Makers of plasma process tools need a rack-mount RF power generator that feeds a process chamber through a coaxial cable and a matching network. Space beside the tool is scarce, so two generators must stand side by side in one 19-inch bay, two units high. The bay's own rails carry the weight. One fitter swaps a unit alone.

The unit runs day and night indoors, in air of 10 to 30 °C. Cooling water is on hand at up to 30 °C, from a loop piped in copper and brass. Fitters pull cables in a hurry, so there must be no RF while the output plug is off, a cover is open or the unit is too hot. This must not rely on software.

It takes the plant's existing connections: a 7-16 RF plug (M29 x 1.5 nut), two G3/8 hose adapters, a 25-pin D-sub cable, a size 3A mains plug with three poles and earth, and an M5 earth strap. Rack holes follow EIA-310.

We expect to sell 800 a year. We are a power-electronics firm with assembly, test, machining and sheet-metal shops. Outside suppliers cast, mould, extrude, forge, wind, plate, paint and make circuit boards.

| Need | Target or limit |
|---|---|
| Output | at least 2.5 kW, 13.56 MHz, 50 ohm |
| Second and third harmonics | at least 50 dB down |
| Supply | 208 V three-phase ±10%, 20 A circuit |
| Water | 8 L/min, up to 6 bar, warmed by 5 K at most |
| Width behind the rack posts | 225 mm |
| Height | 2U (88.9 mm) |
| Depth with connectors | 600 mm |
| Mass | 12 kg |
| Each hose port | 30 N m tightening, 150 N side pull at its end |
| RF socket | 80 N side pull at its end |
| Touch | no live part within reach of a 12 mm finger, plugs in or out |
| Build cost | 3,000 US dollars |

## Design

### What 2.5 kW at the plug asks of everything behind it

I rate the generator at 3 kW, which leaves a fifth in hand. Into 50 ohm that is √(3000 × 50) = 387 V and 7.7 A. I allow for 60% efficiency at worst: 5 kW in and 2 kW of heat. At the lowest mains voltage, 187 V, 5 kW draws 5000 / (√3 × 187) = 15.4 A a phase before power factor. The breaker is rated at 20 A to match the circuit.

Air alone can't carry the heat. With a 15 K rise it takes about 0.11 m³/s, or nearly 6 m/s through the whole 216 x 88 front. Water at 8 L/min warms by only 2000 / (4186 × 0.133) = 3.6 K. Two 60 mm fans serve the coils and capacitors that can't touch a cooled face.

### Two layers on one cold plate

The power parts need about two faces of 208 x 360. Laid end to end on a floor plate they would take 720 mm, and the limit is 600. I therefore put one 12 mm plate at half height and use both faces, with 36.5 mm to each cover. The mains and DC parts sit above and the RF parts below, so the plate also screens one from the other. Either side is reached by taking off one cover.

### Water that touches only copper and brass

Passages drilled in an aluminium plate would put bare aluminium into a copper loop. A solid copper plate would avoid that, but it adds about 5 kg to a 10 kg unit and breaks the 12 kg limit. I mill a groove in a 6061 plate and bed one unbroken, bent copper tube in it with thermal epoxy. This also spares the cost of a brazed plate.

The tube is 10 mm outside and 8 mm inside. It makes four lanes 44 mm apart, with bends of 22 mm radius. The epoxy gap is 0.1 mm. At 1 W/mK over the half of the tube that the groove's round bottom wraps, about 0.023 m², 2 kW costs some 9 K.

Each of the four RF transistors sits under a lane, on a nickel-plated copper spreader 6 mm thick. The spreader brings their leads level with the face of the amplifier board.

### A hose port that can't twist its tube

Tightening a hose to 30 N m would put about 260 MPa of shear into the soft tube, far past its yield. The brass fittings are therefore hexagons, 28 across flats. Each slides through a hexagonal window in the rear panel and is held by a slit collar. The collar is pinched last, so the fitting stays where the tube puts it and the tube isn't pulled. Beyond the collar, 17 mm of hexagon is left for a second spanner.

### From mains to an adjustable rail

A mains-frequency isolating transformer for 4 kVA weighs some 30 kg. I rectify first, to 208 × 1.35 = 281 V, and chop at about 100 kHz. A 61 mm ferrite ring with 20 primary turns then sees at most 324 V × 5 µs / (2 × 20 × 162 mm²) = 0.25 T. Polyimide tape parts its windings.

The isolated output is an adjustable rail, up to 250 V at the lowest mains voltage and never over 300 V, and power is set there. The RF stage can then switch fully on and off. A linear stage at 60% would leave about 500 W in each transistor. In class E the whole unit should draw under 4 kW into a matched load, so all its losses stay below 1 kW. Ideal class E peaks at 3.56 × 300 = 1,070 V, and the transistors are rated at 1200 V. A mismatched load can push the peak higher, so that margin is to be tested, and the rail's limit lowered if it is too small.

### Keeping the harmonics in

The low-pass filter has two air coils of 4 mm silver-plated copper wire. There is no core to heat or saturate, and the open turns lie in the fans' air. Capacitors tune notches at the second and third harmonics. A milled box behind the RF socket holds the power sensor and earths the cable's braid all round.

### No plug, no power

A switch beside the socket could be pressed by a finger. Here the end of the plug's nut pushes a plate on to the switch, whichever way the nut is turned. A guard leaves a ring only 5 mm wide round the socket. The nut moves the plate 2.4 to 4.4 mm, and the switch closes after 1 mm, so RF drops while the nut is still on its thread.

This switch lies in series with two cover switches, a 60 °C thermostat and the control port. An open loop drops the contactor, with no software involved.

### A case for 800 a year

Moulds and casting dies are hard to repay at this volume. Covers, front frame and grille are punched and formed from 1.5 mm 5052. The rear panel, fan partition and shield are laser-cut and bent. One simple extrusion serves as both side walls, and its rails hold the threads for covers and ends. The front panel is milled from 6061 plate, so that screw heads and grille can be sunk in it.

One rack ear, sawn from aluminium angle, fits either wall, so the same unit stands on the left or right of a pair. Breaker, contactor, fans, power modules, cores, connectors and switches are bought.

### Building from the plate outwards

1. Braze the fittings to the tube, leak-test it and bed it in the plate.
2. Mount the RF side, then the DC side, and wire them while the plate is open all round.
3. Add the right wall, the fan partition and the left wall.
4. Fit the rear panel with its connectors and sensor, then the collars, then the interlock plate and guard.
5. Fit the front frame with breaker, the grille with lamps, and the front panel.
6. Close the covers and fit the ear.

### Check against the brief

- **Output:** to be tested; designed for 3 kW. Drain and series capacitors are selected on test.
- **Harmonics:** to be tested; I estimate 60 dB down.
- **Supply:** open. About 16.3 A at 187 V with a power factor of 0.95 is over the 16 A that US codes allow a steady load on a 20 A circuit. The rated input must come down from 5 kW to 4.9 kW, once tests show that the unit stays within it.
- **Water:** met, 3.6 K of the 5 K allowed if the heat stays within 2 kW. At 6 bar the tube wall sees 0.6 × 4 / 1 = 2.4 MPa. The water runs at 2.7 m/s, over the usual 2.4 m/s for copper, so wear at the bends is to be tested and the bore widened, unless the buyer agrees to 6 L/min (4.8 K).
- **Width:** met, 219 mm of 225 with the ear's leg. **Height:** met, 88 mm of 88.9. **Depth:** met, 533 mm of 600 from rocker to hose ports.
- **Mass:** met, about 10 kg of 12, which leaves 2 kg for the boards' undrawn components.
- **Pair and ports:** met, 438 mm of 450 for two, with ports as listed. The buyer must say if the D-sub cable takes M3 jack screws.
- **Day and night:** not shown; temperatures in 30 °C air and fan life must be worked out.
- **Hose ports:** to be tested. Tightening puts up to about 560 N of shear on one M4 collar screw, and the side pull at most about 115 N of tension on one. Bending of the 1.5 mm panel must be worked out before release.
- **RF socket:** to be tested, as bending of the panel has still to be calculated here too. At the screws, 80 N × 21 mm over a 24.7 mm pitch is 34 N on each of two M3 screws.
- **Touch:** to be tested at the mains inlet. The vents are 4 mm square, the grille holes 2.5 mm and the guard's ring 5 mm. With the mains plug out, a finger can reach the inlet's pins, 6 mm inside a 21 mm opening. Left alone, the filter's capacitors could hold 229 × √2 = 324 V on them. Three resistors of 220 kΩ on the mains board, one between each pair of phases, therefore drain the filter as the plug comes out. With up to 1 µF in all between two phases, the pins fall to 60 V in 0.22 × ln(324 / 60) = 0.37 s, at the cost of 0.24 W of steady heat in each resistor. What charge the filter still leaves on the pins is to be tested.
- **No RF when open, unplugged or hot:** to be tested; by design, any of the three opens the series loop. Welded contactor contacts would keep RF on, so the loop must also cut the gate drive.
- **Cost:** not costed; the parts need pricing. The bent tube, the shared wall extrusion, the bought switchgear and the absence of moulds serve it.

Some hazards stay open. There is no leak or dew sensor, so the site must keep its water above the dew point. A leak sensor must be added, and the buyer must be asked about the dew point. The mains filter stays live with the breaker off, so service starts by locking out the supply; a warning label is still to be added. The rear vents total only 17 cm², so the air flow needs a test.

design.py (build123d, millimetres) builds the pieces and their assembly, and ends with product, the parts list, where each made piece names the folder of its shop programs. Its other words: bodies: what moves as one, the first standing still; joins: how the copies of a body hold; joints: a tree, each at 0 in the pose drawn; holds_by: the pair that keeps a setting, or hand, or load; stops: copies that meet at the end of a range; followers: pushed along until they touch; springs: their two ends; order: each copy with the way it comes from, and how far; show: about six seconds of the product at work; in_place: wound, tied or threaded where it sits; yearly: how many are made in a year; spec: the ratings, loads, sizes and flows of such a product; harnesses: wires and cables with their ends, holds and runs, cut to length. Part 1 of 3:

FILE: design.py
"""Half-rack, water-cooled RF generator: 208 V three-phase in, 3 kW at 13.56 MHz into 50 ohm out."""
from math import hypot, radians, tan

from build123d import *


# Case
WIDTH, HEIGHT, DEPTH = 216, 88, 505
SIDE, MID = WIDTH / 2, HEIGHT / 2
SHEET, BEND_R = 1.5, 1.5
CLEAR = {2.5: 2.9, 3: 3.4, 4: 4.5, 5: 5.5}
CLINCH = {3: 4.2, 4: 5.4, 5: 5}  # holes for M3 and M4 nuts and M5 studs

# Front panel and grille; places on the end faces are (x, height over the middle)
PANEL_T, PANEL_CHAMFER = 7.5, 0.5
CORNERS = [(x, v) for x in (-102.5, 102.5) for v in (-36, 36)]
CORNER_BORE, CORNER_DEPTH = 7.5, 4.5
OVAL_X, OVAL, OVAL_ROUND = 34.5, (128, 64), 3
GRILLE_Y, GRILLE, GRILLE_R, GRILLE_PLAY = 3.5, (134, 72), 14, 0.3
GRILLE_FOOT, GRILLE_FEET = 2.5, [(x, v) for x in (-57, 57) for v in (-27, 27)]
MESH_D, MESH_FIRST, MESH_COLUMN, MESH_ROW = 2.5, 13.5, 3.9, 4.5
LAMP_HOLE, LAMPS = 5, [(0, 13 * (k - 1.5)) for k in range(4)]
LAMP_SCREWS, LAMP_GAP = [(-9, -26), (9, -26)], 5  # gap
BREAKER_X, BREAKER_WINDOW, WINDOW_R = -71.5, (47.5, 39.5), 2
BREAKER_SCREWS = [(0, -26.2), (0, 26.2)]
HEAD_RELIEF = (7.5, 3)
ROCKER_PIVOT, ROCKER_THROW = 7, 16
AIR_WINDOW = (106, 64)
COVER_FOAM, GRILLE_FOAM = (72, 6, 3.8), (72, 4, 3.6)  # gaskets are drawn free, and squeezed to 2.5 (34% and 31%)

# Covers, side walls and ear
WALL_FROM, WALL_TO = PANEL_T + SHEET, DEPTH - SHEET
CENTRE = (WALL_FROM + WALL_TO) / 2
COVER, STEP = (213, 497), 2.5
STEP_X, STEP_ANGLE = 94.5, 25  # the ramp spans the brake die
DIMPLE, DIMPLE_XS, DIMPLE_Y = 6.4, (-86.5, 0, 86.5), 241.5  # the outer ones clear the brake die
DIMPLES = [(x, y) for x in DIMPLE_XS for y in (-DIMPLE_Y, DIMPLE_Y)]
EDGE_X, EDGE_YS = 103, (-165, 0, 165)
EDGE_SCREWS = [(x, y) for x in (-EDGE_X, EDGE_X) for y in EDGE_YS]
BADGE, BADGE_R, BADGE_DEPTH = (64, 40), 1.5, 1
LEDGE = MID - STEP - SHEET
WEB, RAIL, RAIL_R, LIP = 4, (10, 8), 1, (1.2, 3)
FLANGE, FLANGE_WIDTH, RELIEF = 13, 190, (2, 4)
FLANGE_HOLE = DEPTH - CENTRE - DIMPLE_Y
EAR_Y, EAR, EAR_T, EAR_R = 7, (25, 50), 3, 3
EAR_SLOT, EAR_SLOT_X, EAR_SLOT_PITCH = (10, 7), 465.1 / 2 - WIDTH, 76.2  # EIA-310, 2U, two cases abreast
EAR_SCREWS = [(y, v) for y in (25, 43) for v in (-36, 36)]
COUNTERSINK = {3: 6.8, 4: 9.1}

# Fan partition
PARTITION_Y, PARTITION_FLANGE, PARTITION_NOTCH = 74, 14, (7, 9)
PARTITION_CREST = (93, 42)  # reaches into the step of each cover, so that the air doesn't run back
PARTITION_SCREWS = [(8.5, -20), (8.5, 20)]
FAN, FAN_DEPTH, FAN_BORE, FAN_XS = 60, 25, 57, (OVAL_X - 32, OVAL_X + 32)
FAN_HOLES = [(x, v) for x in (-25, 25) for v in (-25, 25)]
FAN_SCREWS = [(fan + x, v) for fan in FAN_XS for x, v in FAN_HOLES]
MAINS_GROMMET, MAINS_GROMMET_AT = 20, (-87, 7)  # its bore passes the last ring lug beside five wires
SADDLE, SADDLE_NOTCH, SADDLE_EYE = (14, 11, 4.5), (10, 9), 5
SADDLE_AT = (OVAL_X, PARTITION_CREST[1] - SADDLE_NOTCH[1] / 2)
COVER_SWITCH, COVER_SWITCH_AT, COVER_SWITCH_HOLES = (28, 16, 10), (-62, 31.5), [(-11.1, -5.15), (11.1, 5.15)]
COVER_SWITCH_SCREWS = [(COVER_SWITCH_AT[0] + x, s * (COVER_SWITCH_AT[1] + v)) for s in (-1, 1) for x, v in COVER_SWITCH_HOLES]
COVER_SWITCH_TABS = [(COVER_SWITCH[0] / 2 + 2, y) for y in (-4, 1)]
BUTTON_FOOT, OVERTRAVEL = 3, 1.5  # the cover presses the button in by 2.5 of its 4

# Cold plate and water circuit, placed in the product's x and y
PLATE_FROM, PLATE_TO, PLATE_T, PLATE_SIDE = 90, 450, 12, SIDE - WEB
DECK, UNDER = MID + PLATE_T / 2, MID - PLATE_T / 2
PLATE_SCREW_YS = (120, 220, 320, 420)
TUBE, TUBE_WALL, TUBE_R, GROOVE = 10, 1, 22, 10.2
LANES = [k * TUBE_R for k in (-3, -1, 1, 3)]
TURN_FRONT, TURN_REAR, TUBE_END, TUBE_Z = 122, 410, 502, UNDER + GROOVE / 2
FITTING_AF, FITTING_LENGTH, FITTING_BORE, SOCKET = 28, 36, 8, (10.1, 8)
PORT, PORT_PITCH, PORT_DEPTH, PORT_DRILL = 16.66, 1.337, 16, (15.25, 19.5)  # ISO 1179-1 G3/8: 12 of full thread, and the tap's lead
FITTING_Y, PORT_WINDOW = TUBE_END - SOCKET[1], FITTING_AF + 1
COLLAR, COLLAR_MIDDLE, COLLAR_HOLES = (52, 38, 8), (4, -1), [(-17.5, -15), (-17.5, 13), (17.5, 13)]
COLLAR_AF, COLLAR_RELIEF, COLLAR_RELIEF_R, SLIT, PINCH_X = FITTING_AF + 0.1, 3, 15, 3, 25
BUSH, BUSH_AT = 14, (86, 207)
TAPPED = {3: (5.5, 6.4), 4: (10, 12.5)}  # blind holes: depth of thread and of drill
PITCH = {3: 0.5, 4: 0.7}

# Tie mounts, each as the place of its screw and the way its bridge points
MOUNT, MOUNT_REACH, TIE_SLOT = (16, 9, 3.2), 8, (3.2, 1.5)
TRUNK_X, TRUNK_YS = 98.5, (104, 184, 264, 344)
UPPER_MOUNTS = {**{f"{side} {k}": (s * TRUNK_X, y, 90) for side, s in (("left", -1), ("right", 1)) for k, y in enumerate(TRUNK_YS, 1)},
                "control 1": (38, 394, 0), "control 2": (86, 394, 180)}
LOWER_MOUNTS = {"rail": (52, 204, 180), "thermal 1": (-44, 204, 180), "thermal 2": UPPER_MOUNTS["left 3"], "thermal 3": UPPER_MOUNTS["left 4"],
                "thermal 4": (-44, 430, 135), "sense": (83, 436, 0)}
BUS_MOUNT, EDGE_MOUNT_XS = (-76, 216, 50), (62, 0)
FAN_MOUNTS = [(OVAL_X + x, 36) for x in (-22, 22)]

# Power parts
HIGH_POST, MAINS_POST, LOW_POST, PCB = 12, 8, 6, 1.6
CORE, CHOKE_CORE, BUILD, BARRIER, PAD_T, DISC_T = (61, 36, 13), (47, 24, 18), 3, 0.5, 1, 2
CHOKES, TRANSFORMER_AT, RF_CORES = [(-56, 287), (56, 232)], (-10, 238), [(44, 250), (-44, 250)]
TRANSFORMER_TURN = -45  # gives the primary's leads room to bend before their lugs
BRIDGE_AT, DIODES_AT, MODULE_HOLES = (-22, 156), (60, 156), [(-26.5, 0), (26.5, 0)]
POWER_PINS = [(s * x, y) for s in (-1, 1) for x, y in ((3, 12), (13, 3), (13, -3), (3, -12))]
GATE_PINS = [(s * x, -12) for s in (-1, 1) for x in (21, 11)]
RECTIFIER_AT, RECTIFIER_TABS = (-10, 298), [(-10, 10), (0, 10), (10, 10), (-10, -10), (10, -10)]
CONTACTOR_AT, CONTACTOR_HOLES, POLES = (-46, 350), [(-38, 0), (38, 0)], (-15, 0, 15)
SUPPLY_AT, SUPPLY_HOLES, SUPPLY_TABS = (48, 332), [(-43, 0), (43, 0)], [(x, 53) for x in (-28, -18, 18, 28)]
RECTIFIER_SEAT, CONTACTOR_SEAT, SUPPLY_SEAT = 22, 21, 16  # heights of their terminals
THERMAL_AT, THERMAL_HOLES, THERMAL_TABS = (0, 220), [(0, -12), (0, 12)], [(5, 0), (-5, 0)]
SHIELD_AT, SHIELD, SHIELD_CORNER, SHIELD_NOTCH = (-50, 439), (95, 98, 34), 3.5, (26, 15)
GROMMET, SHIELD_GROMMET = 16, (-30, 23)
AMPLIFIER_Y, SPREADER, SPREADER_SHIFT = 146, (176, 48, LOW_POST), 12
FET, FET_HOLES, FET_TAB, FET_SOURCE = (34, 12), [(-14, 0), (14, 0)], (10, 12), 9
FET_SCREWS = [(lane + x, y) for lane in LANES for x, y in FET_HOLES]
DRIVER_SCREWS = [(x, -26) for x, _ in FET_SCREWS]
COIL_R, COIL_HIGH, COIL_LEG = 9.5, 14.5, 16
COIL_WIRE, COIL_PITCH, COIL_TURNS, COIL_XS = 4, 6, 9.5, (-24, 24)  # 0.37 uH
FEED_WIRE, FEED_PITCH, FEED_TURNS, FEED_Y = 3, 4, 7.5, 36.5  # 0.41 uH
COIL_LENGTH, FEED_LENGTH = COIL_PITCH * COIL_TURNS, FEED_PITCH * FEED_TURNS
COIL_LEGS = [(x + s * COIL_R, s * COIL_LENGTH / 2) for x in COIL_XS for s in (-1, 1)]
FEED_LEGS = [(x - s * FEED_LENGTH / 2, FEED_Y + s * COIL_R) for x in LANES for s in (-1, 1)]

# Rear panel and power sensor
JACK_AT, JACK_PASS = (18, -17), 12
JACK_HOLES = [(x, v) for x in (-12.35, 12.35) for v in (-12.35, 12.35)]  # IEC 61169-4, 7-16 flange
SWITCH_AT, SWITCH_HOLE, SWITCH_BODY, SWITCH_TABS = (JACK_AT[0], JACK_AT[1] + 25), 8.4, 7.5, [(-2, 0), (2, 0)]
SWITCH_TRAVEL = 5  # the nut of a mated 7-16 plug ends 10.1 to 12.1 from the panel: 2.4 to 4.4 of the travel
FEELER, FEELER_BORE, FEELER_GUIDE, FEELER_REST = (50, 48, 2), 29.8, 4.8, SWITCH_BODY + SWITCH_TRAVEL  # the interlock plate
GUARD, GUARD_BORE, GUARD_RISE, GUARD_R = (54, 58, 3), 39, 5, 3  # the bore passes the corners of the plug's 32 nut
GUARD_POST, GUARD_POSTS = 16, [(x, v) for v in (-13, 13) for x in (-20.5, 20.5)]
SPRING, SPRING_WIRE, SPRING_COILS, SPRING_FREE = 6.3, 0.5, 7, 17
INLET_AT, INLET_WINDOW, INLET_HOLES = (-28, 13), 22, [(0, -15), (0, 15)]  # size 3A housing
INLET_PINS, INLET_CRIMP = [(-5, -5), (5, -5), (5, 5), (-5, 5)], 10
EARTH_AT, BOND_AT = (-88, -28), (-34, -16)  # the site's strap outside; the inlet's earth inside, on a stud of its own
PORT_AT = [(x, TUBE_Z - MID) for x in (LANES[0], LANES[-1])]
DSUB_AT, DSUB_WINDOW = (50, PLATE_T / 2 + HIGH_POST + PCB + 6.25), (42.5, 11.4)
DSUB_HOLES = [(-23.52, 0), (23.52, 0)]  # IEC 60807-3, 25 poles
VENT, VENT_PITCH = 4, 5.5
VENT_FIELDS = [((-92, 21), (9, 3)), ((-7, 21), (5, 3)), ((82, 21), (3, 3)), ((-7, 4.5), (3, 3)), ((30, 4.5), (2, 3)),
               ((-76, -31), (12, 2)), ((50, -31), (9, 2))]
BOX, CAVITY, CAVITY_R, CAVITY_Y = (50, 50, 32), (36, 36, 23), 5.5, -1
LID_HOLES, LID_R = [(-21.5, 0), (21.5, 0)], 2
COAX, GLAND, GLAND_PITCH, GLAND_THREAD, GLAND_HIGH = 5, 12, 1.5, 5, 19
SENSE_CABLE, SENSE_HOLE, SENSE_X, BOX_WALL = 2.6, 4, -12, (BOX[1] - CAVITY[1]) / 2 + CAVITY_Y

# Boards: sizes, screw holes, and the points at which the harness lands
POWER_BOARD, MAINS_BOARD, CONTROL_BOARD = (190, 100), (88, 82), (88, 104)
FILTER_BOARD, COUPLER_BOARD, LAMP_BOARD = (132, 104), (35, 35), (26, 60)
DC_HOLES = [(x, y) for x in (-89, 12, 89) for y in (-44, 44)]
AMPLIFIER_HOLES = DC_HOLES[:2] + DC_HOLES[4:]
MAINS_HOLES = [(x, y) for x in (-38, 38) for y in (-35, 9)]
CONTROL_HOLES = [(x, y) for x in (-16, 38) for y in (-46, -6)]
FILTER_HOLES = [(x, y) for x in (-54, 54) for y in (-46, 46)]
COUPLER_HOLES = [(-12.5, 0), (12.5, 0)]
MAINS_IN, MAINS_OUT = ([(x, y) for x in (-22, 0, 22)] for y in (29, -17))
MAINS_CHOKE_Y = 5.5
MAINS_CHOKE_PINS = [(x, MAINS_CHOKE_Y + y) for x, _ in MAINS_IN for y in (14, -14)]
BLEEDER, BLEEDERS = (6.3, 3.2, 0.6), [(x, -34) for x in (-12, 0, 12)]  # one between each pair of phases, to drain the filter
DC_PADS = {"bus+": (-88, 32.5), "bus-": (-86, -12.5), "damper": (-50.5, 43), "A": (-35, 43), "B": (-9, 43), "S1": (47, 43), "S2": (73, 43),
           "rectified": (44, -14.5), "smoothed": (60, -28), "out+": (74, -41), "out-": (87, 30)}
AMPLIFIER_PADS = {"D1": (-51, 19.5), "D2": (-37, 19.5), "D3": (37, 19.5), "D4": (51, 19.5), "supply": (0, 44), "return": (-89, 25.5)}
CONTROL_PADS = {"lamps": (-32, -46), "fan 1": (-5, -46), "fan 2": (7, -46), "covers": (18, -46), "coil": (28, -46), "gates": (-29, -37),
                "drive": (14, -37), "supply": (30, -37), "thermal": (-37, 22), "plug": (-37, 31), "sense": (37, 14)}
PLUG_PITCH, OWN_PITCH = 2.5, {"supply": 3.96, "coil": 3, "sense": 2}  # JST XH; JST VH, Molex Micro-Fit and JST PH
FILTER_PADS = {"in": (-58, -28), "in return": (-58, -8), "out": (44, 28), "out return": (58, 28)}
COUPLER_PADS = {"in": (0, -14), "out": (0, 14), "FWD": (9, -13), "REF": (-9, 13), "screen": (-10, -13.5)}
GATE_HEADER, DRIVE_HEADER, LAMP_HEADER, TERMINAL_HIGH = (-66, -42), (-76, -44), (0, -13), 4
TERMINAL_TOP = PCB + TERMINAL_HIGH

BASE = (Align.CENTER, Align.CENTER, Align.MIN)
CUT = Mode.SUBTRACT
TOP, BOTTOM, FRONT, REAR, RIGHT, LEFT = (0, 0, 1), (0, 0, -1), (0, -1, 0), (0, 1, 0), (1, 0, 0), (-1, 0, 0)


def around(centre, points):
    return [(centre[0] + x, centre[1] + y) for x, y in points]


MAINS_AT, CONTROL_AT, FILTER_AT, POWER_AT = (SHIELD_AT[0], 435), (DSUB_AT[0], 450), (0, 342), (0, AMPLIFIER_Y)
HIGH_POSTS, MAINS_POSTS = around(POWER_AT, DC_HOLES) + around(CONTROL_AT, CONTROL_HOLES), around(MAINS_AT, MAINS_HOLES)
SHIELD_HOLES, NOTCH_X = around((0, MAINS_AT[1] - SHIELD_AT[1]), MAINS_HOLES), INLET_AT[0] - SHIELD_AT[0]
LOW_POSTS = around(POWER_AT, AMPLIFIER_HOLES) + around(FILTER_AT, FILTER_HOLES)
MODULE_SCREWS = around(BRIDGE_AT, MODULE_HOLES) + around(DIODES_AT, MODULE_HOLES)
DECK_SCREWS, SPREADER_SCREWS = around(SUPPLY_AT, SUPPLY_HOLES), FET_SCREWS + DRIVER_SCREWS
PLATE_TAPS = {3: sorted({*HIGH_POSTS, *MAINS_POSTS, *LOW_POSTS, *DECK_SCREWS, *around(THERMAL_AT, THERMAL_HOLES), *around(POWER_AT, SPREADER_SCREWS),
                         *[at[:2] for at in (*UPPER_MOUNTS.values(), *LOWER_MOUNTS.values(), BUS_MOUNT)]}),
              4: sorted([*MODULE_SCREWS, *around(CONTACTOR_AT, CONTACTOR_HOLES), *RF_CORES, *CHOKES, RECTIFIER_AT, TRANSFORMER_AT])}
DSUB_ON_BOARD = (0, WALL_TO - 9.12 - CONTROL_AT[1])
BRIDGE_ON_BOARD, DIODES_ON_BOARD = around((0, -AMPLIFIER_Y), [BRIDGE_AT, DIODES_AT])
MESH = [(s * x, v) for s in (-1, 1) for i in range(13) for j in range(-7, 7)
        for x, v in [(MESH_FIRST + i * MESH_COLUMN, (j + (i + 1) % 2 / 2) * MESH_ROW)]
        if hypot(max(x - (OVAL[0] - OVAL[1]) / 2, 0), v) < (OVAL[1] - MESH_D) / 2]
VENTS = [(x + i * VENT_PITCH, v + j * VENT_PITCH) for (x, v), (n, m) in VENT_FIELDS for i in range(n) for j in range(m)]


# Features that several pieces use, inside their BuildPart

def blocks(length, width, z0, z1, at=((0, 0),), mode=Mode.ADD):
    with Locations(*[(x, y, z0) for x, y in at]):
        Box(length, width, z1 - z0, align=BASE, mode=mode)


def rounds(d, z0, z1, at=((0, 0),), mode=Mode.ADD):
    with Locations(*[(x, y, z0) for x, y in at]):
        Cylinder(d / 2, z1 - z0, align=BASE, mode=mode)


def tapped(size, mouths, inward):
    """Blind threads, with the tap drill's hole beyond them."""
    with Locations(*[Plane(mouth, z_dir=inward) for mouth in mouths]):
        for d, depth in zip((size, size - PITCH[size]), TAPPED[size]):
            Cylinder(d / 2, depth, align=BASE, mode=CUT)


def dimples(d, at):
    for z, mode in ((SHEET, Mode.ADD), (0, CUT)):
        with Locations(*[(x, y, z) for x, y in at]):
            Cone(d / 2 + STEP, d / 2, STEP, align=BASE, mode=mode)


def channel(span, leg):
    """Section of a sheet with a square bend at each side."""
    with BuildSketch() as section:
        with Locations((0, leg)):
            RectangleRounded(span, 2 * leg, BEND_R + SHEET)
            RectangleRounded(span - 2 * SHEET, 2 * (leg - SHEET), BEND_R, mode=CUT)
            Rectangle(span, leg, align=BASE[1:], mode=CUT)
    return section.sketch


def water_path():
    a, b, c, d = LANES
    with BuildLine() as path:
        Line((a, TUBE_END), (a, TURN_FRONT))
        CenterArc((a + TUBE_R, TURN_FRONT), TUBE_R, 180, 180)
        Line((b, TURN_FRONT), (b, TURN_REAR))
        CenterArc((0, TURN_REAR), TUBE_R, 180, -180)
        Line((c, TURN_REAR), (c, TURN_FRONT))
        CenterArc((c + TUBE_R, TURN_FRONT), TUBE_R, 180, 180)
        Line((d, TURN_FRONT), (d, TUBE_END))
    return path.wire()


# Made pieces: the case

def make_front_panel():
    with BuildPart() as panel:
        blocks(WIDTH, HEIGHT, -PANEL_T, 0)
        chamfer(panel.edges().group_by(Axis.Z)[-1], PANEL_CHAMFER)
        with BuildSketch(), Locations((OVAL_X, 0)):
            SlotOverall(*OVAL)
        extrude(amount=-PANEL_T, mode=CUT)
        fillet(panel.faces().sort_by(Axis.Z)[-1].inner_wires()[0].edges(), OVAL_ROUND)
        with BuildSketch(Plane.XY.offset(-GRILLE_Y)), Locations((OVAL_X, 0)):  # seat of the grille
            RectangleRounded(*[s + 2 * GRILLE_PLAY for s in GRILLE], GRILLE_R + GRILLE_PLAY)
        with BuildSketch(), Locations((BREAKER_X, 0)):
            RectangleRounded(*BREAKER_WINDOW, WINDOW_R)
        extrude(amount=-PANEL_T, mode=CUT)
        rounds(HEAD_RELIEF[0], -PANEL_T, HEAD_RELIEF[1] - PANEL_T, around((BREAKER_X, 0), BREAKER_SCREWS), CUT)
        with Locations(*CORNERS):
            CounterBoreHole(CLEAR[4] / 2, CORNER_BORE / 2, CORNER_DEPTH)
    return panel.part


def make_grille():
    with BuildPart() as grille:
        with BuildSketch():
            RectangleRounded(*GRILLE, GRILLE_R)
            for d, at in ((MESH_D, MESH), (LAMP_HOLE, LAMPS), (CLEAR[2.5], [(x, -v) for x, v in LAMP_SCREWS])):
                with Locations(*at):
                    Circle(d / 2, mode=CUT)
        extrude(amount=SHEET)
        dimples(GRILLE_FOOT, GRILLE_FEET)  # these stop on the front frame when the grille is pushed
    return grille.part


def make_cover():
    ramp_end, edge = STEP_X + STEP / tan(radians(STEP_ANGLE)), COVER[0] / 2
    half = [(STEP_X, SHEET / 2), (ramp_end, STEP + SHEET / 2), (edge, STEP + SHEET / 2)]
    with BuildPart() as cover:
        with BuildSketch(Plane.XZ):
            with BuildLine():
                FilletPolyline(*[(-x, z) for x, z in half[::-1]], *half, radius=BEND_R + SHEET / 2)
            trace(line_width=SHEET)
        extrude(amount=COVER[1] / 2, both=True)
        dimples(DIMPLE, DIMPLES)
        for z, mode in ((SHEET, Mode.ADD), (0, CUT)):
            with BuildSketch(Plane.XY.offset(z)):
                RectangleRounded(*[s + 2 * BADGE_DEPTH for s in BADGE], BADGE_R + BADGE_DEPTH)
            extrude(amount=BADGE_DEPTH, taper=45, mode=mode)
        rounds(CLEAR[3], 0, STEP + SHEET, DIMPLES + EDGE_SCREWS, CUT)
    return cover.part


def end_panel():
    """Front frame and rear panel before their openings: a flange for each cover, a lug for each wall."""
    with BuildPart() as panel:
        with BuildSketch(Plane.YZ):
            add(channel(2 * LEDGE, FLANGE))
        extrude(amount=FLANGE_WIDTH / 2, both=True)
        blocks(WIDTH, 2 * (LEDGE - RELIEF[1]), 0, SHEET)
        lug = SIDE - FLANGE_WIDTH / 2 - RELIEF[0]
        blocks(lug, 2 * LEDGE, 0, SHEET, [(s * (SIDE - lug / 2), 0) for s in (-1, 1)])
        rounds(CLEAR[4], 0, SHEET, CORNERS, CUT)
        with BuildSketch(Plane.XZ), Locations(*[(x, FLANGE_HOLE) for x in DIMPLE_XS]):
            Circle(CLINCH[3] / 2)
        extrude(amount=LEDGE, both=True, mode=CUT)
    return panel.part


def make_front_frame():
    with BuildPart() as frame:
        add(end_panel())
        blocks(*AIR_WINDOW, 0, SHEET, [(OVAL_X, 0)], CUT)
        blocks(*BREAKER_WINDOW, 0, SHEET, [(BREAKER_X, 0)], CUT)
        rounds(CLEAR[3], 0, SHEET, around((BREAKER_X, 0), BREAKER_SCREWS), CUT)
    return frame.part


COLLAR_SCREWS = [(s * x, v) for s in (-1, 1) for x, v in around(PORT_AT[1], COLLAR_HOLES)]
REAR_HOLES = {CLEAR[3]: around(JACK_AT, JACK_HOLES) + around(INLET_AT, INLET_HOLES), JACK_PASS: [JACK_AT], SWITCH_HOLE: [SWITCH_AT],
              CLINCH[3]: around(JACK_AT, GUARD_POSTS), CLINCH[4]: COLLAR_SCREWS, CLINCH[5]: [EARTH_AT, BOND_AT]}


def make_rear_panel():
    with BuildPart() as panel:
        add(end_panel())
        for d, at in REAR_HOLES.items():
            rounds(d, 0, SHEET, at, CUT)
        blocks(VENT, VENT, 0, SHEET, VENTS, CUT)
        blocks(INLET_WINDOW, INLET_WINDOW, 0, SHEET, [INLET_AT], CUT)
        blocks(*DSUB_WINDOW, 0, SHEET, [DSUB_AT], CUT)
        with BuildSketch():
            with Locations(DSUB_AT):
                SlotCenterToCenter(2 * DSUB_HOLES[1][0], CLEAR[3])
            with Locations(*PORT_AT):
                RegularPolygon(PORT_WINDOW / 2, 6, major_radius=False)
        extrude(amount=SHEET, mode=CUT)
    return panel.part


def jack_plate(size, bore, post_hole):
    with BuildPart() as plate:
        with BuildSketch():
            with Locations((0, GUARD_RISE)):
                RectangleRounded(*size[:2], GUARD_R)
            Circle(bore / 2, mode=CUT)
            with Locations(*GUARD_POSTS):
                Circle(post_hole / 2, mode=CUT)
        extrude(amount=size[2])
    return plate.part


def make_interlock_plate():
    """The whole end face of the RF plug's nut pushes it on to the switch."""
    return jack_plate(FEELER, FEELER_BORE, FEELER_GUIDE)


def make_interlock_guard():
    """Leaves a ring round the jack that takes the nut, but no finger."""
    return jack_plate(GUARD, GUARD_BORE, CLEAR[3])


def make_interlock_spring():
    return ring(SPRING - 2 * SPRING_WIRE, (SPRING, 0, FEELER_REST))


PROFILE = [(SIDE, LEDGE + LIP[1]), (SIDE - LIP[0], LEDGE + LIP[1]), (SIDE - LIP[0], LEDGE), (SIDE - RAIL[0], LEDGE),
           (SIDE - RAIL[0], LEDGE - RAIL[1]), (PLATE_SIDE, LEDGE - RAIL[1])]
PROFILE += [(x, -z) for x, z in PROFILE[::-1]]
WALL_COUNTERSINKS = {4: [(y, 0) for y in PLATE_SCREW_YS], 3: around((PARTITION_Y, 0), PARTITION_SCREWS)}
WALL_TAPS = [(3, [(EDGE_X, CENTRE + y, s * LEDGE) for y in EDGE_YS], (0, 0, -s)) for s in (-1, 1)] + \
            [(4, [(x, y, v) for x, v in CORNERS if x > 0], (0, s, 0)) for y, s in ((WALL_FROM, 1), (WALL_TO, -1))]


def make_side_wall():
    """One extrusion serves both sides: it is drawn on the right, about the case's long axis."""
    with BuildPart() as wall:
        with BuildSketch(Plane.XZ.offset(-WALL_FROM)) as section:
            Polygon(*PROFILE, align=None)
            fillet(section.vertices().filter_by_position(Axis.X, PLATE_SIDE, PLATE_SIDE), RAIL_R)
        extrude(amount=WALL_TO - WALL_FROM, dir=(0, 1, 0))
        for size, mouths, inward in WALL_TAPS:
            tapped(size, mouths, inward)
        with Locations(Plane.YZ.offset(SIDE)):
            for size, at in WALL_COUNTERSINKS.items():
                with Locations(*at):
                    CounterSinkHole(CLEAR[size] / 2, COUNTERSINK[size] / 2, WEB, 90)
            with Locations(*around((EAR_Y, 0), EAR_SCREWS)):
                Hole(3 / 2, RAIL[0])
    return wall.part


def make_rack_ear():
    with BuildPart() as ear:
        with BuildSketch():
            Rectangle(EAR[0], EAR_T, align=Align.MIN)
            Rectangle(EAR_T, EAR[1], align=Align.MIN)
        extrude(amount=MID, both=True)
        fillet(ear.edges().filter_by(Axis.Y).group_by(Axis.X)[-1], EAR_R)
        with BuildSketch(Plane.XZ), Locations((EAR_SLOT_X, 0)), GridLocations(0, EAR_SLOT_PITCH, 1, 2):
            SlotOverall(*EAR_SLOT)
        extrude(amount=-EAR_T, mode=CUT)
        with Locations(Plane.YZ.offset(EAR_T)), Locations(*EAR_SCREWS):
            CounterSinkHole(CLEAR[3] / 2, COUNTERSINK[3] / 2, EAR_T, 90)
    return ear.part


PARTITION_HOLES = {FAN_BORE: [(x, 0) for x in FAN_XS], CLINCH[4]: FAN_SCREWS, CLINCH[3]: COVER_SWITCH_SCREWS + [(x, -v) for x, v in FAN_MOUNTS],
                   MAINS_GROMMET: [(MAINS_GROMMET_AT[0], -MAINS_GROMMET_AT[1])]}


def make_fan_partition():
    with BuildPart() as partition:
        with BuildSketch(Plane.XZ):
            add(channel(2 * PLATE_SIDE, PARTITION_FLANGE))
        extrude(amount=LEDGE - PARTITION_NOTCH[1], both=True)
        blocks(2 * (PLATE_SIDE - PARTITION_NOTCH[0]), 2 * LEDGE, 0, SHEET)
        blocks(*[2 * s for s in PARTITION_CREST], 0, SHEET)
        blocks(*SADDLE_NOTCH, 0, SHEET, [(SADDLE_AT[0], -SADDLE_AT[1])], CUT)
        for d, at in PARTITION_HOLES.items():
            rounds(d, 0, SHEET, at, CUT)
        with BuildSketch(Plane.YZ), Locations(*[(v, z) for z, v in PARTITION_SCREWS]):
            Circle(CLINCH[3] / 2)
        extrude(amount=PLATE_SIDE, both=True, mode=CUT)
    return partition.part


def make_shield():
    """A tray that parts the inlet and the mains filter from RF, controller and water."""
    length, width, high = SHIELD
    with BuildPart() as shield:
        for plane, span, run in ((Plane.XZ, length, width), (Plane.YZ, width, length)):
            with BuildSketch(plane):
                add(channel(span, high))
            extrude(amount=run / 2 - SHIELD_CORNER, both=True)
        blocks(*SHIELD_NOTCH, 0, high, [(NOTCH_X, (width - SHIELD_NOTCH[1]) / 2)], CUT)
        rounds(CLEAR[3], 0, SHEET, SHIELD_HOLES, CUT)
        with BuildSketch(Plane.XZ), Locations(SHIELD_GROMMET):
            Circle(GROMMET / 2)
        extrude(amount=width / 2, mode=CUT)
    return shield.part


# Made pieces: cooling

PLATE_EDGE_TAPS = [(4, [(s * PLATE_SIDE, y, PLATE_T / 2) for y in PLATE_SCREW_YS], (-s, 0, 0)) for s in (-1, 1)] + \
                  [(3, [(x, PLATE_FROM, PLATE_T / 2) for x in EDGE_MOUNT_XS], (0, 1, 0))]


def make_cold_plate():
    with BuildPart() as plate:
        blocks(2 * PLATE_SIDE, PLATE_TO - PLATE_FROM, 0, PLATE_T, [(0, (PLATE_FROM + PLATE_TO) / 2)])
        with BuildSketch(Plane.XZ.offset(-TUBE_END)), Locations((LANES[0], 0)):
            SlotOverall(2 * GROOVE, GROOVE, rotation=90)
        sweep(path=water_path(), mode=CUT)
        for d, at in (*PLATE_TAPS.items(), (BUSH, [BUSH_AT])):
            rounds(d, 0, PLATE_T, at, CUT)
        for size, mouths, inward in PLATE_EDGE_TAPS:
            tapped(size, mouths, inward)
    return plate.part


def make_water_tube():
    with BuildPart() as tube:
        with BuildSketch(Plane.XZ.offset(-TUBE_END)), Locations((LANES[0], 0)):
            Circle(TUBE / 2)
            Circle(TUBE / 2 - TUBE_WALL, mode=CUT)
        sweep(path=water_path())
    return tube.part


FITTING_FACE, FITTING_BEVEL = 27, 30
COLLAR_TOP, PINCH_TAP = COLLAR_MIDDLE[1] + COLLAR[1] / 2, (4, [(PINCH_X, -SLIT / 2, 0)], (0, -1, 0))


def make_water_fitting():
    end, face, rim = FITTING_LENGTH, FITTING_FACE / 2, FITTING_AF * 0.6
    bevel, drilled = (rim - face) * tan(radians(FITTING_BEVEL)), end - PORT_DRILL[1]
    cone = (PORT_DRILL[0] - FITTING_BORE) / 2 / tan(radians(59))
    with BuildPart() as fitting:
        with BuildSketch(Plane.XZ):
            Polygon((SOCKET[0] / 2, 0), (face, 0), (rim, bevel), (rim, end - bevel), (face, end), (PORT / 2, end),
                    (PORT / 2, end - PORT_DEPTH), (PORT_DRILL[0] / 2, end - PORT_DEPTH), (PORT_DRILL[0] / 2, drilled),
                    (FITTING_BORE / 2, drilled - cone), (FITTING_BORE / 2, SOCKET[1]), (SOCKET[0] / 2, SOCKET[1]), align=None)
        revolve(axis=Axis.Z)
        with BuildSketch():
            RegularPolygon(FITTING_AF / 2, 6, major_radius=False)
        extrude(amount=end, mode=Mode.INTERSECT)
    return fitting.part


def make_port_collar():
    """Keys the fitting's hexagon to the rear panel, and pinches it wherever the tube has put it."""
    with BuildPart() as collar:
        with BuildSketch():
            with Locations(COLLAR_MIDDLE):
                Rectangle(*COLLAR[:2])
            RegularPolygon(COLLAR_AF / 2, 6, major_radius=False, mode=CUT)
            with PolarLocations(COLLAR_RELIEF_R, 6):
                Circle(COLLAR_RELIEF / 2, mode=CUT)
            Rectangle(COLLAR[0], SLIT, align=(Align.MIN, Align.CENTER), mode=CUT)
        extrude(amount=COLLAR[2] / 2, both=True)
        with Locations(*COLLAR_HOLES):
            Hole(CLEAR[4] / 2)
        with BuildSketch(Plane.XZ), Locations((PINCH_X, 0)):
            Circle(CLEAR[4] / 2)
        extrude(amount=-COLLAR_TOP, mode=CUT)
        tapped(*PINCH_TAP)
    return collar.part


def make_heat_spreader():
    with BuildPart() as spreader:
        Box(*SPREADER, align=BASE)
        rounds(CLEAR[3], 0, SPREADER[2], around((0, SPREADER_SHIFT), SPREADER_SCREWS), CUT)
    return spreader.part


# Made pieces: sensor, coils and boards

BOX_TAPS = (3, [(x, BOX[1] / 2, v) for x, v in JACK_HOLES], (0, -1, 0))


def make_sensor_box():
    top = BOX[2] / 2
    with BuildPart() as box:
        Box(*BOX)
        with BuildSketch(Plane.XY.offset(top)), Locations((0, CAVITY_Y)):
            RectangleRounded(*CAVITY[:2], CAVITY_R)
        extrude(amount=-CAVITY[2], mode=CUT)
        for x, d, way in ((0, JACK_PASS, -1), (0, GLAND, 1), (SENSE_X, SENSE_HOLE, 1)):
            with BuildSketch(Plane.XZ), Locations((x, 0)):
                Circle(d / 2)
            extrude(amount=way * BOX[1], mode=CUT)
        tapped(*BOX_TAPS)
        tapped(3, [(x, y, top) for x, y in LID_HOLES] + [(x, CAVITY_Y + y, top - CAVITY[2]) for x, y in COUPLER_HOLES], (0, 0, -1))
    return box.part


def make_sensor_lid():
    with BuildPart() as lid:
        with BuildSketch():
            RectangleRounded(*BOX[:2], LID_R)
        extrude(amount=SHEET)
        rounds(CLEAR[3], 0, SHEET, LID_HOLES, CUT)
    return lid.part


def air_coil(wire, pitch, length):
    with BuildPart() as coil:
        with BuildLine() as path:
            Line((COIL_R, -COIL_LEG), (COIL_R, 0))
            turns = Helix(pitch, length, COIL_R)
            Line(turns @ 1, (-COIL_R, -COIL_LEG, length))
        with BuildSketch(Plane.XZ.offset(COIL_LEG)), Locations((COIL_R, 0)):
            Circle(wire / 2)
        sweep(path=path.wire(), is_frenet=True)
    return coil.part


def make_filter_coil():
    return air_coil(COIL_WIRE, COIL_PITCH, COIL_LENGTH)


def make_feed_coil():
    return air_coil(FEED_WIRE, FEED_PITCH, FEED_LENGTH)


def winding(core, under, over, gap=(3, 6)):
    # the room that a winding fills, from `under` to `over` off its ring core, with a gap for the leads
    with BuildPart() as shell:
        with BuildSketch(Plane.XZ), Locations(((core[0] + core[1]) / 4, 0)):
            for build, mode in ((over, Mode.ADD), (under, CUT)):
                if build is not None:
                    RectangleRounded((core[0] - core[1]) / 2 + 2 * build, core[2] + 2 * build, 1 + build, mode=mode)
        revolve(axis=Axis.Z)
        if over:
            blocks(gap[0], 4 * BUILD, -gap[1] / 2, gap[1] / 2, [(0, -core[0] / 2 - BUILD)], CUT)
    return shell.part


def make_choke_winding():
    return winding(CHOKE_CORE, 0, BUILD)


def make_power_primary():
    return winding(CORE, 0, BUILD)


def make_power_barrier():
    """Reinforced insulation between mains and output; it closes round the sleeves of the primary's leads."""
    return winding(CORE, BUILD, BUILD + BARRIER, (8, 3))


def make_power_secondary():
    return winding(CORE, BUILD + BARRIER, 2 * BUILD + BARRIER, (22, 16))  # 6 of creepage from the primary's leads


def make_rf_primary():
    return winding(CORE, 0, BUILD)


def make_rf_secondary():
    return winding(CORE, BUILD, 2 * BUILD, (12, 6))


def bare_board(size, holes, corner=2):
    with BuildPart() as board:
        with BuildSketch():
            RectangleRounded(*size, corner)
        extrude(amount=PCB)
        for d, at in holes.items():
            rounds(d, 0, PCB, at, CUT)
    return board.part


def make_mains_board():
    return bare_board(MAINS_BOARD, {3.2: MAINS_HOLES, PIN_HOLE: MAINS_CHOKE_PINS})


KEY_HOLE, KEY_HOLES, PIN_HOLE = 8, around((0, -AMPLIFIER_Y), MODULE_SCREWS), 1.7


def make_dc_board():
    pins = around(BRIDGE_ON_BOARD, POWER_PINS + GATE_PINS) + around(DIODES_ON_BOARD, POWER_PINS)
    return bare_board(POWER_BOARD, {3.2: DC_HOLES, KEY_HOLE: KEY_HOLES, PIN_HOLE: pins})


def make_control_board():
    return bare_board(CONTROL_BOARD, {3.2: CONTROL_HOLES + around(DSUB_ON_BOARD, DSUB_HOLES)})


def make_amplifier_board():
    with BuildPart() as board:
        add(bare_board(POWER_BOARD, {3.2: AMPLIFIER_HOLES + DRIVER_SCREWS, FEED_WIRE + 0.3: FEED_LEGS}))
        with BuildSketch(), Locations(*[(x, 0) for x in LANES]):
            RectangleRounded(FET[0] + 2, FET[1] + 1, 1)
        extrude(amount=PCB, mode=CUT)
    return board.part


def make_filter_board():
    return bare_board(FILTER_BOARD, {3.2: FILTER_HOLES, COIL_WIRE + 0.3: COIL_LEGS})


def make_coupler_board():
    return bare_board(COUPLER_BOARD, {3.2: COUPLER_HOLES}, CAVITY_R)


def make_lamp_board():
    return bare_board(LAMP_BOARD, {2.7: LAMP_SCREWS})


# Bought parts are drawn as their outlines and fixings

def pan_screw(d, length):
    head, high = {2.5: (5, 2.1), 3: (5.6, 2.4), 4: (8, 3.1)}[d]
    with BuildPart() as screw:
        rounds(head, 0, high)
        fillet(screw.edges().sort_by(Axis.Z)[-1], high / 2)
        rounds(d, -length, 0)
        for recess in ((d, d / 4), (d / 4, d)):
            blocks(*recess, high / 2, high, mode=CUT)
    return screw.part


def socket_screw(d, length, sunk=False):
    with BuildPart() as screw:
        rounds(d, -length, 0)
        if sunk:
            Cone(d / 2, 1.12 * d, 0.62 * d, align=(Align.CENTER, Align.CENTER, Align.MAX))
        else:
            rounds(1.5 * d + 1, 0, d)
        with BuildSketch(Plane.XY.offset(0 if sunk else d)):
            RegularPolygon(d / 4 + (0.25 if sunk else 0.5), 6, major_radius=False)
        extrude(amount=-0.45 * d, mode=CUT)
    return screw.part


def hexagon(flats, high, d, thread, stud=0):
    """A nut, a bolt or a standoff."""
    with BuildPart() as part:
        with BuildSketch():
            RegularPolygon(flats / 2, 6, major_radius=False)
        extrude(amount=high)
        if thread:
            rounds(d, high - thread, high, mode=CUT)
        if stud:
            rounds(d, -stud, 0)
    return part.part


def ring(bore, *steps):
    with BuildPart() as part:
        for step in steps:
            rounds(*step)
        Hole(bore / 2)
    return part.part


def make_lamp():
    with BuildPart() as lamp:
        rounds(3, 0, 5.16)
        fillet(lamp.edges().sort_by(Axis.Z)[-1], 1.4)
        rounds(3.8, 0, 1)
        blocks(3, 0.5, -4, 0)
    return lamp.part


BREAKER_POLES, BREAKER_SEAT = [(x, v) for v in (20, -20) for x in POLES], -46  # line above, load below


def make_breaker():
    with BuildPart() as breaker:
        with BuildSketch():
            RectangleRounded(*[s - 0.8 for s in BREAKER_WINDOW], WINDOW_R)
        extrude(amount=WALL_FROM + 0.5)
        blocks(42, 33, 1, WALL_FROM + 0.5, mode=CUT)
        with Locations((0, 0, ROCKER_PIVOT)):
            Cylinder(1.6, 44.4, rotation=(0, 90, 0), mode=CUT)
        blocks(48, 63.5, -42, 0)
        rounds(7, BREAKER_SEAT, -42, BREAKER_POLES)  # M4 terminals with hexagon heads: a spanner reaches one row from above, one from below
        rounds(3, -6, 0, BREAKER_SCREWS, CUT)
    return breaker.part


def make_rocker():
    """Two paddles on one shaft."""
    with BuildPart() as rocker:
        with BuildSketch(Plane.YZ.offset(0.8), Plane.YZ.offset(-20.7)):
            Polygon((-15, -3.95), (15, -3.95), (15, 3.2), (10, 3.2), (0, 2), (-10, 3.2), (-15, 3.2), align=None)
        extrude(amount=19.9)
        Cylinder(1.5, 44, rotation=(0, 90, 0))
    return rocker.part


def make_fan():
    with BuildPart() as fan:
        with BuildSketch():
            RectangleRounded(FAN, FAN, 4)
            Circle(FAN_BORE / 2, mode=CUT)
        extrude(amount=FAN_DEPTH)
        blocks(FAN, 3, 0, 3)
        blocks(3, FAN, 0, 3)
        rounds(26, 0, 4)
        rounds(8, 0, 20)
        rounds(CLEAR[4], 0, FAN_DEPTH, FAN_HOLES, CUT)
    return fan.part


def make_impeller():
    with BuildPart() as impeller:
        with Locations((0, 0, 14)), PolarLocations(18.5, 7):
            Box(17, 1, 19, rotation=(40, 0, 0))
        rounds(26, 4.2, 23)
        rounds(8.1, 0, 20.2, mode=CUT)
    return impeller.part


def make_power_module(pins):
    with BuildPart() as module:
        blocks(45, 34, 0, HIGH_POST)
        blocks(63, 14, 0, 3)
        rounds(CLEAR[4], 0, 3, MODULE_HOLES, CUT)
        rounds(PIN_HOLE - 0.2, HIGH_POST, HIGH_POST + 3, pins)
    return module.part


def make_mains_choke():
    with BuildPart() as choke:
        blocks(50, 33, 0, 22, [(0, MAINS_CHOKE_Y)])
        rounds(PIN_HOLE - 0.2, -3, 0, MAINS_CHOKE_PINS)
    return choke.part


def make_rectifier():
    with BuildPart() as rectifier:
        blocks(28.5, 28.5, 0, 10)
        blocks(0.8, 6.3, 10, RECTIFIER_SEAT, RECTIFIER_TABS)  # for flag receptacles, whose wires leave sideways
        Hole(CLEAR[4] / 2)
    return rectifier.part


CONTACTOR_COIL, CONTACTOR_POLES = [(35, 12), (35, 20)], [(x, y) for y in (28, -28) for x in POLES]


def make_contactor():
    with BuildPart() as contactor:
        blocks(64, 48, 0, 33)
        blocks(86, 12, 0, 3)
        rounds(CLEAR[4], 0, 3, CONTACTOR_HOLES, CUT)
        blocks(46, 64, 0, 18)
        rounds(7, 18, CONTACTOR_SEAT, CONTACTOR_POLES)
        blocks(6.3, 6, CONTACTOR_SEAT - 1, CONTACTOR_SEAT, CONTACTOR_COIL)
    return contactor.part


def make_auxiliary_supply():
    with BuildPart() as supply:
        blocks(76, 99, 0, 30)
        blocks(94, 12, 0, SHEET)
        rounds(CLEAR[3], 0, SHEET, SUPPLY_HOLES, CUT)
        blocks(7, 7, 8, SUPPLY_SEAT, SUPPLY_TABS)
    return supply.part


def make_rf_transistor():
    with BuildPart() as fet:
        blocks(*FET, 0, PCB)
        blocks(20, FET[1] - 1, PCB, 5)
        blocks(FET_TAB[0], 2 * FET_TAB[1], PCB, PCB + 0.2)
        blocks(2, FET_TAB[1], PCB, PCB + 0.2, [(FET_SOURCE, -FET_TAB[1] / 2)])
        rounds(CLEAR[3], 0, PCB, FET_HOLES, CUT)
    return fet.part


def make_thermal_switch():
    with BuildPart() as switch:
        rounds(16, 0, 11)
        blocks(7, 31, 0, SHEET)
        rounds(CLEAR[3], 0, SHEET, THERMAL_HOLES, CUT)
        blocks(0.8, 4.8, 11, 18, THERMAL_TABS)
    return switch.part


def make_rf_jack():  # IEC 61169-4, 7-16 jack, M29 x 1.5
    with BuildPart() as jack:
        with BuildSketch(Plane.XZ):
            Polygon((0, -13), (1.5, -13), (1.5, -9), (5.8, -9), (5.8, 0), (13, 0), (13, 9), (14.5, 9), (14.5, 21), (11.25, 21),
                    (11.25, 10.5), (9.2, 10.5), (9.2, 19.1), (8, 19.1), (8, 8), (3.5, 8), (3.5, 20.5), (2.5, 20.5), (2.5, 10),
                    (0, 10), align=None)
        revolve(axis=Axis.Z)
        blocks(32, 32, 0, 4)
        rounds(CLEAR[3], 0, 4, JACK_HOLES, CUT)
    return jack.part


def make_interlock_switch():
    with BuildPart() as switch:
        rounds(12, 0, SWITCH_BODY)
        rounds(8, -16, 0)
        rounds(4.1, -SWITCH_TRAVEL, SWITCH_BODY, mode=CUT)
        blocks(0.5, 2.8, -21, -16, SWITCH_TABS)
    return switch.part


def make_plunger():
    with BuildPart() as plunger:
        rounds(4, 0, FEELER_REST)
    return plunger.part


def make_cover_switch():
    with BuildPart() as switch:
        Box(*COVER_SWITCH)
        blocks(12, 0.5, -2.4, 2.4, COVER_SWITCH_TABS)
        with Locations(*COVER_SWITCH_HOLES):
            Hole(3.1 / 2)
        with BuildSketch(Plane.XZ.offset(OVERTRAVEL - BUTTON_FOOT)):
            Circle(4.1 / 2)
        extrude(amount=-COVER_SWITCH[1], mode=CUT)
    return switch.part

def make_cover_button():
    with BuildPart() as button:
        with BuildSketch(Plane.XZ.offset(-BUTTON_FOOT)):
            Circle(4 / 2)
        extrude(amount=COVER_SWITCH_AT[1] + BUTTON_FOOT + SHEET - MID)
    return button.part


def make_mains_inlet():
    with BuildPart() as inlet:
        blocks(28, 40, 0, 3)
        blocks(23.5, 23.5, 0, 24)
        blocks(21, 21, 8, 24, mode=CUT)
        blocks(21, 21, -20, 0)
        rounds(4, 8, 18, INLET_PINS)
        rounds(5, -20, -INLET_CRIMP, INLET_PINS, CUT)  # the crimp contacts lie sunk in the insert
        rounds(CLEAR[3], 0, 3, INLET_HOLES, CUT)
    return inlet.part


def make_control_port():
    with BuildPart() as port:
        with BuildSketch() as shell:
            Trapezoid(38.4, 7.9, 80)
            fillet(shell.vertices(), 2)
        extrude(amount=6.2)
        blocks(53, 12.5, -12.5, 0)
        rounds(3, -6, 0, DSUB_HOLES, CUT)
        rounds(1.1, 1, 6.2, [(1.385 * k, 1.42 if k % 2 else -1.42) for k in range(-12, 13)], CUT)
    return port.part


def grommet(hole):
    return ring(hole - 4, (hole + 4, -1.5, 0), (hole, 0, SHEET), (hole + 4, SHEET, 3))


def make_tie_mount():
    length, width, high = MOUNT
    with BuildPart() as mount:
        blocks(length, width, 0, high, [((length - width) / 2, 0)])
        blocks(TIE_SLOT[0], width, 0, TIE_SLOT[1], [(MOUNT_REACH, 0)], CUT)
        with Locations((0, 0, high)):
            CounterSinkHole(CLEAR[3] / 2, COUNTERSINK[3] / 2, counter_sink_angle=90)
    return mount.part


def make_edge_saddle():
    """Clips into a notch; its top bar opens, so that the harness is laid in with its plugs on."""
    width, high, thick = SADDLE
    with BuildPart() as saddle:
        for z in ((SHEET - thick) / 2, SHEET):
            blocks(width, high, z, z + (thick - SHEET) / 2, [(0, (high - SADDLE_NOTCH[1]) / 2)])
        blocks(*SADDLE_NOTCH, 0, SHEET)
        Hole(SADDLE_EYE / 2)
    return saddle.part


def make_coax_gland():
    with BuildPart() as gland:
        add(hexagon(14, 3, GLAND, 0, GLAND_THREAD))
        rounds(GLAND, 0, GLAND_HIGH)
        with Locations((0, 0, 6)):
            add(hexagon(14, 10, GLAND, 0))
        Hole(COAX / 2)
    return gland.part


def make_earth_lug():
    with BuildPart() as lug:
        rounds(10, 0, 1)
        blocks(5, 12, 0, 1, [(0, 8)])
        blocks(5, 7, 0, 5, [(0, 13)])
        Hole(5.3 / 2)
    return lug.part


# Places

def front(x, v, y):
    """z of the piece toward the viewer."""
    return Location((x, y, MID + v), (90, 0, 0))


def rear(x, v, y=DEPTH):
    return Location((x, y, MID + v), (-90, 0, 0))


def above(x, y, lift=0):
    return Location((x, y, DECK + lift))


def below(x, y, drop=0):
    return Location((x, y, UNDER - drop), (0, 180, 0))


def on(place, points, z=PCB):
    return [place * Pos(x, y, z) for x, y in points]


WALLS = [Location((0, 0, MID), (0, turn, 0)) for turn in (0, 180)]
COVERS = [wall * Pos(0, CENTRE, -MID) for wall in WALLS]
SIDES = [wall * Location(Plane.YZ.offset(SIDE)) for wall in WALLS]
FANS = [front(x, 0, PARTITION_Y) for x in FAN_XS]
TOROIDS = [above(*at) for at in CHOKES] + [above(*TRANSFORMER_AT) * Rot(0, 0, TRANSFORMER_TURN)] + [below(*at) for at in RF_CORES]
WOUND = [CHOKE_CORE[2] + 2 * BUILD] * 2 + [CORE[2] + 4 * BUILD + 2 * wrap for wrap in (BARRIER, 0, 0)]
CORES, DISCS = ([place * Pos(0, 0, PAD_T + share * high) for place, high in zip(TOROIDS, WOUND)] for share in (0.5, 1))
BREAKER, GRILLE_FACE = front(BREAKER_X, 0, WALL_FROM), front(OVAL_X, 0, GRILLE_Y)
LAMP = GRILLE_FACE * Pos(0, 0, -SHEET - LAMP_GAP - PCB)
DC, CONTROL, MAINS = above(*POWER_AT, HIGH_POST), above(*CONTROL_AT, HIGH_POST), above(*MAINS_AT, SHEET + MAINS_POST)
AMPLIFIER, FILTER = below(*POWER_AT, LOW_POST), below(*FILTER_AT, LOW_POST)
SENSOR = Location((JACK_AT[0], WALL_TO - BOX[1] / 2, MID + JACK_AT[1]), (0, 180, 0))
COUPLER = SENSOR * Pos(0, CAVITY_Y, BOX[2] / 2 - CAVITY[2])
INLET, JACK, EARTHS = rear(*INLET_AT), rear(*JACK_AT) * Rot(0, 0, 180), [rear(*EARTH_AT), front(*BOND_AT, WALL_TO) * Rot(0, 0, -90)]
COLLARS = [front(*at, DEPTH + COLLAR[2] / 2) * Rot(0, turn, 0) for at, turn in zip(PORT_AT, (180, 0))]
COVER_SWITCHES = [face(COVER_SWITCH_AT[0], s * COVER_SWITCH_AT[1], PARTITION_Y + SHEET + COVER_SWITCH[2] / 2) for face, s in ((rear, -1), (front, 1))]
SHIELD_EXIT = above(*SHIELD_AT) * Location((SHIELD_GROMMET[0], -SHIELD[1] / 2, SHIELD_GROMMET[1]), (-90, 0, 0))
COAX_ENTRY, SENSE_ENTRY = (SENSOR * Location((x, -BOX[1] / 2, 0), (90, 0, 0)) for x in (0, SENSE_X))
MOUNTS = {**{name: face(x, y) * Rot(0, 0, turn) for face, table in ((below, LOWER_MOUNTS), (above, UPPER_MOUNTS)) for name, (x, y, turn) in table.items()},
          "bus": above(*BUS_MOUNT[:2], HIGH_POST) * Rot(0, 0, BUS_MOUNT[2]),
          **{f"edge {k}": front(x, 0, PLATE_FROM) * Rot(0, 0, 180) for k, x in enumerate(EDGE_MOUNT_XS, 1)},
          **{f"partition {k + 1}": front(*at, PARTITION_Y) * Rot(0, 0, 180 * k) for k, at in enumerate(FAN_MOUNTS)}}
GASKETS = [(s * DIMPLE_XS[-1] / 2, y) for s in (-1, 1) for y in (-DIMPLE_Y, DIMPLE_Y)]

if __name__ == "__main__":
    cover, wall, fitting, coil = make_cover(), make_side_wall(), make_water_fitting(), make_filter_coil()
    core, rf_primary, rf_secondary, feed_coil = winding(CORE, None, 0), make_rf_primary(), make_rf_secondary(), make_feed_coil()
    choke_core, choke_winding, collar = winding(CHOKE_CORE, None, 0), make_choke_winding(), make_port_collar()
    fan, impeller, fet, lamp = make_fan(), make_impeller(), make_rf_transistor(), make_lamp()
    m3x6, m3x10 = pan_screw(3, 6), pan_screw(3, 10)
    clinch_m3, clinch_m4 = ring(3, (CLINCH[3], -0.9, 0), (6.3, 0, 1.5)), ring(4, (CLINCH[4], -0.9, 0), (7.9, 0, 2))
    assembly = Compound(children=[
        front(0, 0, 0) * make_front_panel(),  # Front panel-1
        rear(OVAL_X, 0, GRILLE_Y) * make_grille(),  # Grille-1
        rear(0, 0, PANEL_T) * make_front_frame(),  # Front frame-1
        front(0, 0, DEPTH) * make_rear_panel(),  # Rear panel-1
        *[place * wall for place in WALLS],  # Side wall
        *[place * cover for place in COVERS],  # Cover
        Pos(SIDE, EAR_Y, MID) * make_rack_ear(),  # Rack ear-1
        rear(0, 0, PARTITION_Y) * make_fan_partition(),  # Fan partition-1
        above(*SHIELD_AT) * make_shield(),  # Shield-1
        Pos(0, 0, UNDER) * make_cold_plate(),  # Cold plate-1
        Pos(0, 0, TUBE_Z) * make_water_tube(),  # Water tube-1
        *[rear(*at, FITTING_Y) * fitting for at in PORT_AT],  # Water fitting
        *[place * collar for place in COLLARS],  # Port collar
        JACK * Pos(0, 0, FEELER_REST) * make_interlock_plate(),  # Interlock plate-1
        JACK * Pos(0, 0, GUARD_POST - SHEET) * make_interlock_guard(),  # Interlock guard-1
        *[place * make_interlock_spring() for place in on(JACK, GUARD_POSTS[:2], 0)],  # Interlock spring
        below(0, AMPLIFIER_Y - SPREADER_SHIFT) * make_heat_spreader(),  # Heat spreader-1
        SENSOR * make_sensor_box(),  # Sensor box-1
        SENSOR * Pos(0, 0, BOX[2] / 2) * make_sensor_lid(),  # Sensor lid-1
        *[FILTER * Location((x, COIL_LENGTH / 2, COIL_HIGH), (90, 0, 0)) * coil for x in COIL_XS],  # Filter coil
        *[AMPLIFIER * Location((x - FEED_LENGTH / 2, FEED_Y, COIL_HIGH), (90, 90, 0)) * feed_coil for x in LANES],  # Feed coil
        *[place * choke_winding for place in CORES[:2]],  # Choke winding
        CORES[2] * make_power_primary(),  # Power primary-1
        CORES[2] * make_power_barrier(),  # Power barrier-1
        CORES[2] * make_power_secondary(),  # Power secondary-1
        *[place * rf_primary for place in CORES[3:]],  # RF primary
